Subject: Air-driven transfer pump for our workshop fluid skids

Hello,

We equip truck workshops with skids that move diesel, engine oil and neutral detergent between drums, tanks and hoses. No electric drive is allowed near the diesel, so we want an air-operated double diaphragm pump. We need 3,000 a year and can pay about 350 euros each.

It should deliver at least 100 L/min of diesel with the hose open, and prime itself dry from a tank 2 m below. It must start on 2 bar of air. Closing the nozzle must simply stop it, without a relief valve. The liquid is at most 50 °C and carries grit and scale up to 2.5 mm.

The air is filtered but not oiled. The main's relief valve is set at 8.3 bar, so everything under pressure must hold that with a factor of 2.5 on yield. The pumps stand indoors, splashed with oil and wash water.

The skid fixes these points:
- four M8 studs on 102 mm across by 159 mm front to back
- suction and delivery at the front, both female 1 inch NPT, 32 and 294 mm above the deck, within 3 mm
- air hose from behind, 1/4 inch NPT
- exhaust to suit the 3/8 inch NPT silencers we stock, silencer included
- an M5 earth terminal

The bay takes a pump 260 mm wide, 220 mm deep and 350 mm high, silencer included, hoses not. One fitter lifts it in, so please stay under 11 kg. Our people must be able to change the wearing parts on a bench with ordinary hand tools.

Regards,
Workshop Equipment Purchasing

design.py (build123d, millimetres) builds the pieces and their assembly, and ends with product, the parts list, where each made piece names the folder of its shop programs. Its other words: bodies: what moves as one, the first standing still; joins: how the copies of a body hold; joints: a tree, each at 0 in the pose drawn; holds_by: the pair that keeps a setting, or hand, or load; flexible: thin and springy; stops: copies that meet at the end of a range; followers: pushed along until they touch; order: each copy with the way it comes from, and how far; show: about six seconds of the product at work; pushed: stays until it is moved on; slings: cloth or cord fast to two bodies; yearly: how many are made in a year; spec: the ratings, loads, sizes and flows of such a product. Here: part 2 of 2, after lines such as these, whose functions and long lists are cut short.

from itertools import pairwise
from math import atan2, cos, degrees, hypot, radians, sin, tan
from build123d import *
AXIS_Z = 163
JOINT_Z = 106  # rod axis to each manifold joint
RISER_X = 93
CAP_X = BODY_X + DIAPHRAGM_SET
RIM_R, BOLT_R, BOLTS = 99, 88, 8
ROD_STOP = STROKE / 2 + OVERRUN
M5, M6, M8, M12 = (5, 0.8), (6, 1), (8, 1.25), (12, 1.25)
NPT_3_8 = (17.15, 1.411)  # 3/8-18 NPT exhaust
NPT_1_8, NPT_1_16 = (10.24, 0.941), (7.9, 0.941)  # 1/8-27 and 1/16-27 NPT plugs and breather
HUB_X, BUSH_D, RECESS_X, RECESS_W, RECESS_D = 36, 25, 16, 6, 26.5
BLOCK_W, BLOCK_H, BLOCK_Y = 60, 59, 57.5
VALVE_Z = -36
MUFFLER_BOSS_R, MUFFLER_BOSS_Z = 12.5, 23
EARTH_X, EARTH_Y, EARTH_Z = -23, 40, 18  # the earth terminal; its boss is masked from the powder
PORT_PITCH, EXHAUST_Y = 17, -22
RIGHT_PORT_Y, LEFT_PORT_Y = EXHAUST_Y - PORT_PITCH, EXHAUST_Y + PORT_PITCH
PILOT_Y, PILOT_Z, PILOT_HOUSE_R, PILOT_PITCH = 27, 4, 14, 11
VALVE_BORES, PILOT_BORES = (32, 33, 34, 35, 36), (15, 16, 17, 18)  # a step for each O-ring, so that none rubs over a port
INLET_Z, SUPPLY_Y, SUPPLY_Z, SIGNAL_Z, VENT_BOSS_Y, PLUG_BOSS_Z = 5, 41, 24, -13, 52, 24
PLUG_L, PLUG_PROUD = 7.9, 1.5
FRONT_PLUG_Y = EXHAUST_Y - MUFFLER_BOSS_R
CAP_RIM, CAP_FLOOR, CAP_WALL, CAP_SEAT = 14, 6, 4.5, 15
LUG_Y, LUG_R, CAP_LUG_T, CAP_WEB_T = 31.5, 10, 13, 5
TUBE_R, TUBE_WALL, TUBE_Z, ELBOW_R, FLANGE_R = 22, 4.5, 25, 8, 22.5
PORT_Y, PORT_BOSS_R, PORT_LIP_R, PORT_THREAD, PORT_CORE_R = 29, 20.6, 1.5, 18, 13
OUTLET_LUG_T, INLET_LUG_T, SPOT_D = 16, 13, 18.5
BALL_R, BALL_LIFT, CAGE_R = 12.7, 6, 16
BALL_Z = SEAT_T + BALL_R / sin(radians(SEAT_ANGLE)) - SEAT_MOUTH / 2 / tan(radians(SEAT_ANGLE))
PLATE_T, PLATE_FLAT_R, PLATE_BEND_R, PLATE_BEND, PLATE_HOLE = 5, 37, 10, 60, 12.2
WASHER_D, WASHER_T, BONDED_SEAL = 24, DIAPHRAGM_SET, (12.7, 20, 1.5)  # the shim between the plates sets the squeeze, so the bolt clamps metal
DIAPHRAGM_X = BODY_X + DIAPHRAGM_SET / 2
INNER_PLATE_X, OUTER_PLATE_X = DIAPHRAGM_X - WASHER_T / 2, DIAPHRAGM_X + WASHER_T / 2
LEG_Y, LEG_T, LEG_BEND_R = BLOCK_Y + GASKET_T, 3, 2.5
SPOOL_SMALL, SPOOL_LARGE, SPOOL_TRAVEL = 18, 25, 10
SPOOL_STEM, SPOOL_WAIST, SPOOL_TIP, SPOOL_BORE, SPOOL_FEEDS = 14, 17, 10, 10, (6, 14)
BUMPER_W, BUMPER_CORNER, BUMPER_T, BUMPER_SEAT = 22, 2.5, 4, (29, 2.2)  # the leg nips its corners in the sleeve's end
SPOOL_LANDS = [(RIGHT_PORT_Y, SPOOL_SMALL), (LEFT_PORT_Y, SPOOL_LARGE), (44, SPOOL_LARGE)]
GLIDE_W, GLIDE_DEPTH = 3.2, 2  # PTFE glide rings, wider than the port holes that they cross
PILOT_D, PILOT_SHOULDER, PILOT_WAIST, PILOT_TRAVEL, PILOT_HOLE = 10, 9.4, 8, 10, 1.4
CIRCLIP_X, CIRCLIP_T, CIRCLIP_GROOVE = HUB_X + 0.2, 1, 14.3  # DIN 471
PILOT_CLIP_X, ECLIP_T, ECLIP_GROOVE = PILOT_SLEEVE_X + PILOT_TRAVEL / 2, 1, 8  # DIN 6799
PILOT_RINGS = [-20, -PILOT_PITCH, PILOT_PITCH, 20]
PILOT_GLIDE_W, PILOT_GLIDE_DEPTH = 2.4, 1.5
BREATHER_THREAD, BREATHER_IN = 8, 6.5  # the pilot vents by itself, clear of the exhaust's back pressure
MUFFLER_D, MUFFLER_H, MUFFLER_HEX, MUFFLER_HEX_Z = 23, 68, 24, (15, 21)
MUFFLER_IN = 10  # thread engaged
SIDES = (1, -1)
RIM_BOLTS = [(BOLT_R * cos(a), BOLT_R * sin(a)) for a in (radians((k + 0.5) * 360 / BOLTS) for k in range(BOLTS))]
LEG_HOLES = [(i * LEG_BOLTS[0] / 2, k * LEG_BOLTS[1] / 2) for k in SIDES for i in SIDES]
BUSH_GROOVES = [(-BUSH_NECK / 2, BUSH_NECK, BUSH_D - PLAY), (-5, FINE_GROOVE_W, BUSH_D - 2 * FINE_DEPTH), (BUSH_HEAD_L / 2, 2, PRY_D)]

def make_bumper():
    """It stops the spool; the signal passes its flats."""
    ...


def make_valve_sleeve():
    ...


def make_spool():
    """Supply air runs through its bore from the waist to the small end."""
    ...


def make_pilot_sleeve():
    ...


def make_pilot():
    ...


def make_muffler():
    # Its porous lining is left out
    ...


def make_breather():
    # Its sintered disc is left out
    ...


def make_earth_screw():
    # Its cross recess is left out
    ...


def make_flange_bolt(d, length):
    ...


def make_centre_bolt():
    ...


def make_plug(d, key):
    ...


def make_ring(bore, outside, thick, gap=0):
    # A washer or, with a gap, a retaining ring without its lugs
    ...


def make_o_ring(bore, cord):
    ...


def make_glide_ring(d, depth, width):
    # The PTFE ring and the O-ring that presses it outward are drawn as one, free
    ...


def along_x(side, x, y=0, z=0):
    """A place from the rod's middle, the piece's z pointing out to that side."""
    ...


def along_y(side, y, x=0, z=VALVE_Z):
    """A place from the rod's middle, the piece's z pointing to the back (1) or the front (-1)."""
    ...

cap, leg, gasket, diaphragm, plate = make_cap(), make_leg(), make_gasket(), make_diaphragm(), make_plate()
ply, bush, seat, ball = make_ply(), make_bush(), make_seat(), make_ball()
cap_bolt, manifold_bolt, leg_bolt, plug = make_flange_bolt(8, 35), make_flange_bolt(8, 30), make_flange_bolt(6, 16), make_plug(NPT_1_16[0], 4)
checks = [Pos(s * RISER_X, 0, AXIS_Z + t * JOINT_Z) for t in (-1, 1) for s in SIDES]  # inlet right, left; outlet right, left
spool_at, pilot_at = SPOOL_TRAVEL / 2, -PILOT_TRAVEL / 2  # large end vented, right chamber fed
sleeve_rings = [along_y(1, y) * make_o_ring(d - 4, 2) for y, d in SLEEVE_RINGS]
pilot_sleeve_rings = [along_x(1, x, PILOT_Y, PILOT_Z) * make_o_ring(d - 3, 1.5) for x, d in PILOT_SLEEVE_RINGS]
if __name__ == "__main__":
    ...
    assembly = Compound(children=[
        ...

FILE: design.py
        *[along_x(s, HUB_X + BUSH_GROOVES[1][0]) * make_o_ring(22, 1.5) for s in SIDES],  # Bush O-ring
        *[along_x(s, DIAPHRAGM_X) * diaphragm for s in SIDES],  # Diaphragm
        *[along_x(s, DIAPHRAGM_X) * ply for s in SIDES],  # Diaphragm ply
        *[along_x(-s, -INNER_PLATE_X) * plate for s in SIDES],  # Diaphragm plate
        *[along_x(s, OUTER_PLATE_X) * plate for s in SIDES],  # Diaphragm plate
        *[along_x(s, INNER_PLATE_X) * make_ring(PLATE_HOLE, WASHER_D, WASHER_T) for s in SIDES],  # Centre washer
        *[along_x(s, OUTER_PLATE_X + PLATE_T) * make_ring(*BONDED_SEAL) for s in SIDES],  # Bonded seal
        *[along_x(s, OUTER_PLATE_X + PLATE_T + BONDED_SEAL[2]) * make_centre_bolt() for s in SIDES],  # Centre bolt
        *[place * seat for place in checks],  # Seat
        *[place * Pos(0, 0, 1) * make_o_ring(34.5, 2.65) for place in checks],  # Seat O-ring
        *[place * Pos(0, 0, BALL_Z) * ball for place in checks],  # Ball
        along_y(1, 0) * make_valve_sleeve(),  # Valve sleeve-1
        sleeve_rings[0],  # Valve sleeve O-ring A-1
        sleeve_rings[1],  # Valve sleeve O-ring B-1
        sleeve_rings[2],  # Valve sleeve O-ring C-1
        sleeve_rings[3],  # Valve sleeve O-ring D-1
        sleeve_rings[4],  # Valve sleeve O-ring E-1
        along_y(1, spool_at) * make_spool(),  # Main spool-1
        along_y(1, spool_at + RIGHT_PORT_Y) * make_glide_ring(SPOOL_SMALL, GLIDE_DEPTH, GLIDE_W),  # Small spool seal-1
        *[along_y(1, spool_at + y) * make_glide_ring(d, GLIDE_DEPTH, GLIDE_W) for y, d in SPOOL_LANDS[1:]],  # Large spool seal
        *[along_y(s, LEG_Y - BUMPER_T) * make_bumper() for s in SIDES],  # Spool bumper
        along_x(1, 0, PILOT_Y, PILOT_Z) * make_pilot_sleeve(),  # Pilot sleeve-1
        pilot_sleeve_rings[0],  # Pilot sleeve O-ring A-1
        pilot_sleeve_rings[1],  # Pilot sleeve O-ring B-1
        pilot_sleeve_rings[2],  # Pilot sleeve O-ring C-1
        pilot_sleeve_rings[3],  # Pilot sleeve O-ring D-1
        along_x(-1, CIRCLIP_X, PILOT_Y, PILOT_Z) * make_ring(CIRCLIP_GROOVE, 18.7, CIRCLIP_T, 2),  # Circlip-1
        along_x(1, pilot_at, PILOT_Y, PILOT_Z) * make_pilot(),  # Pilot spool-1
        *[along_x(1, pilot_at + x, PILOT_Y, PILOT_Z) * make_glide_ring(PILOT_D, PILOT_GLIDE_DEPTH, PILOT_GLIDE_W) for x in PILOT_RINGS],  # Pilot seal
        *[along_x(s, PILOT_CLIP_X + s * pilot_at, PILOT_Y, PILOT_Z) * make_ring(ECLIP_GROOVE, 16, ECLIP_T, 6.5) for s in SIDES],  # Pilot clip
        *[along_x(s, CAP_X + CAP_SEAT, y, z) * Rot(0, 0, 30) * cap_bolt for s in SIDES for y, z in RIM_BOLTS],  # Cap bolt
        *[Location((s * RISER_X, t * LUG_Y, AXIS_Z - JOINT_Z - INLET_LUG_T), (180, 0, 0)) * make_flange_bolt(8, 25) for s in SIDES for t in SIDES],  # Lower manifold bolt
        *[Location((s * RISER_X, t * LUG_Y, AXIS_Z + JOINT_Z + OUTLET_LUG_T)) * manifold_bolt for s in SIDES for t in SIDES],  # Manifold bolt
        *[along_y(s, LEG_Y + LEG_T, x, VALVE_Z + z) * leg_bolt for s in SIDES for x, z in LEG_HOLES],  # Leg bolt
        along_y(-1, PLUG_PROUD - FRONT_PLUG_Y, 0, 0) * plug,  # Passage plug-1
        Location((0, PILOT_Y, AXIS_Z + PLUG_BOSS_Z + PLUG_PROUD)) * plug,  # Passage plug-2
        along_y(1, VENT_BOSS_Y + BREATHER_THREAD - BREATHER_IN, -PILOT_PITCH, PILOT_Z) * make_breather(),  # Breather-1
        along_y(1, EARTH_Y, EARTH_X, EARTH_Z) * make_ring(5.3, 10, 1),  # Earth washer-1
        along_y(1, EARTH_Y + 1, EARTH_X, EARTH_Z) * make_earth_screw(),  # Earth screw-1
        Location((PILOT_PITCH, SUPPLY_Y, AXIS_Z + SUPPLY_Z + PLUG_PROUD)) * make_plug(NPT_1_8[0], 4.8),  # Supply plug-1
        Location((0, EXHAUST_Y, AXIS_Z + MUFFLER_BOSS_Z - MUFFLER_IN), (0, 0, 15)) * make_muffler(),  # Muffler-1
    ])


def copies(name, *numbers):
    return [f"{name}-{n}" for n in numbers]


def made(folder, material, finish):
    return {"folder": folder, "material": material, "finish": finish}


def threaded(name, thread, length, material="steel", finish="zinc steel"):
    return {"bought": name, "material": material, "finish": finish,
            "threads": [{"male": True, "d": thread[0], "pitch": thread[1], "from": [0, 0, 0], "to": [0, 0, -length]}]}


def put(names, way, travel):
    return {"put": names, "from": way, "travel": travel}


def with_rings(group, core, *rings):
    return {"group": group, "steps": [{"put": [core]}, *({"put": names, "in_place": "opened"} for names in rings)]}  # endless rings, stretched or folded in


def diaphragm_stack(n, side):
    way = [side, 0, 0]
    moulding = {"group": f"diaphragm {n}", "steps": [
        {"put": copies("Diaphragm ply", n)}, {"put": copies("Diaphragm", n), "in_place": "poured"}]}  # pressed and cured round its ply
    return [put(copies("Diaphragm plate", n), way, 30), put(copies("Centre washer", n), way, 30), moulding, put([f"@diaphragm {n}"], way, 30),
            put(copies("Diaphragm plate", n + 2), way, 30), put(copies("Bonded seal", n), way, 30), put(copies("Centre bolt", n), way, 50)]


def half_cycle(side):
    """The spool feeds that side, one ball of each cap lifts, the rod crosses and at last pushes the pilot over."""
    lifted = ("right outlet", "left inlet") if side > 0 else ("left outlet", "right inlet")
    return [{"move": {"spool": SPOOL_TRAVEL * (side < 0), **{name: BALL_LIFT * (name in lifted) for name in CHECKS}}, "seconds": 0.3},
            {"move": {"stroke": side * (ROD_STOP - PILOT_TRAVEL)}, "seconds": 0.7, "steady": True},
            {"move": {"stroke": side * ROD_STOP}, "seconds": 1.5, "steady": True}]


X, Y, Z, LEFT, FRONT, DOWN = [1, 0, 0], [0, 1, 0], [0, 0, 1], [-1, 0, 0], [0, -1, 0], [0, 0, -1]
BAR = 8.3
INLET, OUTLET = ([0, 5 - PORT_Y, AXIS_Z + s * (JOINT_Z + TUBE_Z)] for s in (-1, 1))
AIR_IN, AIR_OUT = [PILOT_PITCH, BLOCK_Y - 3, AXIS_Z + INLET_Z], [0, EXHAUST_Y, AXIS_Z + MUFFLER_BOSS_Z]
RIGHT_AIR, LEFT_AIR = ([s * (HUB_X + 8), 0, AXIS_Z + VALVE_Z] for s in SIDES)
LARGE_END = [0, LEG_Y - BUMPER_T - 1.5, AXIS_Z + VALVE_Z + (SPOOL_LARGE + SPOOL_TIP) / 4]
VENT = [-PILOT_PITCH, VENT_BOSS_Y, AXIS_Z + PILOT_Z]
DIAPHRAGMS = copies("Diaphragm", 1, 2) + copies("Diaphragm ply", 1, 2)
CHECKS = ["right inlet", "left inlet", "right outlet", "left outlet"]
SLEEVE_SEALS = {f"Valve sleeve O-ring {letter}": f"{d - 4}x2" for letter, d in zip("ABCDE", VALVE_BORES)}
PILOT_SLEEVE_SEALS = {f"Pilot sleeve O-ring {letter}": f"{d - 3}x1.5" for letter, d in zip("ABCD", PILOT_BORES)}

product = {
    "name": "Air-operated double diaphragm pump, 1 inch",
    "yearly": 3000,
    "pieces": {
        "Motor body": made("motor_body", "aluminium A356-T6", "black paint"),
        "Fluid cap": made("fluid_cap", "aluminium A356", "black paint"),
        "Outlet manifold": made("outlet_manifold", "aluminium A356", "black paint"),
        "Inlet manifold": made("inlet_manifold", "aluminium A356", "black paint"),
        "Leg": made("leg", "steel DC01", "black paint"),
        "Gasket": made("gasket", "rubber NBR-bonded fibre sheet", "#4f8a72 card"),
        "Spool bumper": made("spool_bumper", "rubber PU", "#c9962e rubber"),
        "Diaphragm": made("diaphragm", "rubber NBR", "#1f4a3c rubber"),
        "Diaphragm plate": made("diaphragm_plate", "stainless steel 420", "stainless steel"),
        "Diaphragm ply": made("diaphragm_ply", "fabric", "white fabric"),
        "Rod": made("rod", "stainless steel 304", "stainless steel"),
        "Rod bush": made("rod_bush", "acetal (POM)", "white plastic"),
        "Seat": made("seat", "aluminium 6061-T6", "aluminium"),
        "Ball": made("ball", "rubber NBR", "black rubber"),
        "Valve sleeve": made("valve_sleeve", "stainless steel 303", "stainless steel"),
        "Main spool": made("main_spool", "acetal (POM)", "white plastic"),
        "Pilot sleeve": made("pilot_sleeve", "brass C360", "brass"),
        "Pilot spool": made("pilot_spool", "stainless steel 303", "stainless steel"),
        "Muffler": threaded("pneumatic exhaust muffler 3/8 NPT", NPT_3_8, 2 - MUFFLER_HEX_Z[0], "brass", "nickel"),
        "Cap bolt": threaded("serrated hexagon flange bolt DIN 6921 M8x35 8.8", M8, 35),
        "Manifold bolt": threaded("serrated hexagon flange bolt DIN 6921 M8x30 8.8", M8, 30),
        "Lower manifold bolt": threaded("serrated hexagon flange bolt DIN 6921 M8x25 8.8", M8, 25),  # ends inside the cap's lug, clear of the cap bolts' socket
        "Leg bolt": threaded("serrated hexagon flange bolt DIN 6921 M6x16 8.8", M6, 16),
        "Centre bolt": threaded("fine hexagon bolt M12x1.25, 35 long, stainless, with locking patch", M12, 35, "stainless steel 304", "stainless steel"),
        "Centre washer": {"bought": "precision shim washer 12.2 x 24 x 2, within 0.05 thick", "material": "stainless steel 304", "finish": "stainless steel"},
        "Bonded seal": {"bought": "bonded sealing washer 12.7 x 20 x 1.5, stainless with NBR lip", "material": "stainless steel 304", "finish": "stainless steel"},
        "Passage plug": threaded("taper socket pipe plug 1/16 NPT", NPT_1_16, PLUG_L),
        "Supply plug": threaded("taper socket pipe plug 1/8 NPT", NPT_1_8, PLUG_L),
        "Breather": threaded("sintered breather vent 1/8 NPT", NPT_1_8, BREATHER_THREAD, "brass", "brass"),
        "Earth screw": {"bought": "ISO7045 M5x10"},
        "Earth washer": {"bought": "ISO7089 M5"},
        "Circlip": {"bought": "retaining ring DIN 471 15x1", "material": "spring steel", "finish": "blackened steel", "flexible": True},
        "Pilot clip": {"bought": "DIN6799 8"},
        **{name: {"bought": f"ORING {size}", "material": "rubber NBR"} for name, size in (
            ("Seat O-ring", "34.5x2.65"), ("Rod O-ring", "19x2.5"), ("Bush O-ring", "22x1.5"), *SLEEVE_SEALS.items(), *PILOT_SLEEVE_SEALS.items())},
        **{name: {"bought": f"PTFE glide ring piston seal {size} with NBR energiser", "material": "PTFE", "finish": "#2f7f86 plastic", "flexible": True}
           for name, size in (("Small spool seal", "18 x 14 x 3.2"), ("Large spool seal", "25 x 21 x 3.2"), ("Pilot seal", "10 x 7 x 2.4"))},
    },
    "bodies": {
        "frame": ["Motor body-1"],
        "rod": ["Rod-1", *copies("Diaphragm plate", 1, 2, 3, 4), *copies("Centre washer", 1, 2), *copies("Bonded seal", 1, 2), *copies("Centre bolt", 1, 2),
                *DIAPHRAGMS],  # only their centres move with the rod
        "spool": ["Main spool-1", "Small spool seal-1", *copies("Large spool seal", 1, 2)],
        "pilot": ["Pilot spool-1", *copies("Pilot seal", 1, 2, 3, 4), *copies("Pilot clip", 1, 2)],
        **{f"{name} ball": [f"Ball-{n}"] for n, name in enumerate(CHECKS, 1)},
    },
    "joins": [*([f"Rod bush-{n}", "Motor body-1", "snap"] for n in (1, 2)), *([f"Diaphragm-{n}", f"Diaphragm ply-{n}", "overmould"] for n in (1, 2))],
    "joints": [
        {"name": "stroke", "type": "slide", "on": "frame", "moves": "rod", "at": [0, 0, AXIS_Z], "axis": X, "range": [-ROD_STOP, ROD_STOP], "holds_by": "load"},
        {"name": "pilot", "type": "slide", "on": "frame", "moves": "pilot", "at": [0, PILOT_Y, AXIS_Z + PILOT_Z], "axis": X, "range": [0, PILOT_TRAVEL], "holds_by": "load"},
        {"name": "spool", "type": "slide", "on": "frame", "moves": "spool", "at": [0, 0, AXIS_Z + VALVE_Z], "axis": FRONT, "range": [0, SPOOL_TRAVEL], "holds_by": "load"},
        *({"name": name, "type": "slide", "on": "frame", "moves": f"{name} ball", "at": [s * RISER_X, 0, AXIS_Z + t * JOINT_Z + BALL_Z],
           "axis": Z, "range": [0, BALL_LIFT], "holds_by": "load"} for name, (s, t) in zip(CHECKS, ((1, -1), (-1, -1), (1, 1), (-1, 1)))),  # the balls also roll in their cages
    ],
    "stops": [
        {"joint": "stroke", "at": -ROD_STOP, "between": ["Diaphragm plate-1", "Rod bush-1"]},
        {"joint": "stroke", "at": ROD_STOP, "between": ["Diaphragm plate-2", "Rod bush-2"]},
        {"joint": "pilot", "at": 0, "between": ["Pilot clip-1", "Pilot sleeve-1"]},
        {"joint": "pilot", "at": PILOT_TRAVEL, "between": ["Pilot clip-2", "Pilot sleeve-1"]},
        {"joint": "spool", "at": 0, "between": ["Main spool-1", "Spool bumper-1"]},
        {"joint": "spool", "at": SPOOL_TRAVEL, "between": ["Main spool-1", "Spool bumper-2"]},
    ],
    "followers": [{"joint": "pilot", "between": ["Pilot spool-1", "Diaphragm plate-2", "Diaphragm plate-1"], "pushed": True}],
    "slings": [[name, "frame", "rod"] for name in DIAPHRAGMS],  # rubbered cloth that rolls between its clamped rim and the plates
    "order": [
        {"put": ["Motor body-1"]},
        put(["Passage plug-1"], FRONT, 40), put(["Passage plug-2", "Supply plug-1"], Z, 30),
        put(["Breather-1", "Earth washer-1"], Y, 30), put(["Earth screw-1"], Y, 30),
        with_rings("right bush", "Rod bush-1", ["Rod O-ring-1", "Bush O-ring-1"]), put(["@right bush"], X, 60),
        with_rings("left bush", "Rod bush-2", ["Rod O-ring-2", "Bush O-ring-2"]), put(["@left bush"], LEFT, 60),
        with_rings("pilot sleeve", "Pilot sleeve-1", [f"{name}-1" for name in PILOT_SLEEVE_SEALS]), put(["@pilot sleeve"], X, 110),
        put(["Circlip-1"], LEFT, 30),
        with_rings("pilot", "Pilot spool-1", copies("Pilot seal", 1, 2, 3, 4)), put(["@pilot"], LEFT, 130),
        put(copies("Pilot clip", 1, 2), Y, 14),
        with_rings("valve sleeve", "Valve sleeve-1", [f"{name}-1" for name in SLEEVE_SEALS]), put(["@valve sleeve"], Y, 160),
        with_rings("spool", "Main spool-1", ["Small spool seal-1"], copies("Large spool seal", 1, 2)), put(["@spool"], Y, 160),
        put(["Spool bumper-1", "Gasket-1"], Y, 50), put(["Leg-1"], Y, 50), put(copies("Leg bolt", 1, 2, 3, 4), Y, 50),
        put(["Spool bumper-2", "Gasket-2"], FRONT, 50), put(["Leg-2"], FRONT, 50), put(copies("Leg bolt", 5, 6, 7, 8), FRONT, 50),
        {"group": "rod", "steps": [{"put": ["Rod-1"]}, *diaphragm_stack(1, 1)]}, put(["@rod"], X, 140), *diaphragm_stack(2, -1),
        put(["Fluid cap-1"], X, 60), put(copies("Cap bolt", *range(1, BOLTS + 1)), X, 80),
        put(["Fluid cap-2"], LEFT, 60), put(copies("Cap bolt", *range(BOLTS + 1, 2 * BOLTS + 1)), LEFT, 80),
        put(copies("Ball", 1, 2), DOWN, 30), put(copies("Seat", 1, 2), DOWN, 20), put(copies("Seat O-ring", 1, 2), DOWN, 20),
        put(["Inlet manifold-1"], DOWN, 60), put(copies("Lower manifold bolt", 1, 2, 3, 4), DOWN, 70),
        put(copies("Seat", 3, 4), Z, 20), put(copies("Seat O-ring", 3, 4), Z, 20), put(copies("Ball", 3, 4), Z, 30),
        put(["Outlet manifold-1"], Z, 40), put(copies("Manifold bolt", 1, 2, 3, 4), Z, 70),
        put(["Muffler-1"], Z, 15),
    ],
    "show": [*half_cycle(1), *half_cycle(-1), {"move": dict.fromkeys(["spool", *CHECKS], 0), "seconds": 0.3}, {"move": {"stroke": 0}, "seconds": 0.6}],
    "spec": {
        "size": [None, 2 * RIM_R, 318], "grams": 8600,
        "mates": [["Outlet manifold-1", "1 NPT"], ["Inlet manifold-1", "1 NPT"], ["Motor body-1", "1/4 NPT"]],
        "loads": [{"in": name, "bar": BAR} for name in ("Motor body-1", "Fluid cap-1", "Fluid cap-2", "Outlet manifold-1")],
        "flows": [
            {"of": "oil", "bar": BAR, "in": INLET, "out": OUTLET, "open": dict.fromkeys(CHECKS, BALL_LIFT), "shut": dict.fromkeys(CHECKS, 0), "bore": 3},
            {"of": "air", "bar": BAR, "in": AIR_IN, "out": RIGHT_AIR, "open": {"spool": 0}, "shut": {"spool": SPOOL_TRAVEL}},
            {"of": "air", "bar": BAR, "in": AIR_IN, "out": LEFT_AIR, "open": {"spool": SPOOL_TRAVEL}, "shut": {"spool": 0}},
            {"of": "air", "in": RIGHT_AIR, "out": AIR_OUT, "open": {"spool": SPOOL_TRAVEL}, "shut": {"spool": 0}},
            {"of": "air", "in": LEFT_AIR, "out": AIR_OUT, "open": {"spool": 0}, "shut": {"spool": SPOOL_TRAVEL}},
            {"of": "air", "bar": BAR, "in": AIR_IN, "out": LARGE_END, "open": {"pilot": PILOT_TRAVEL}, "shut": {"pilot": 0}},
            {"of": "air", "in": LARGE_END, "out": VENT, "open": {"pilot": 0}, "shut": {"pilot": PILOT_TRAVEL}},
        ],
    },
}
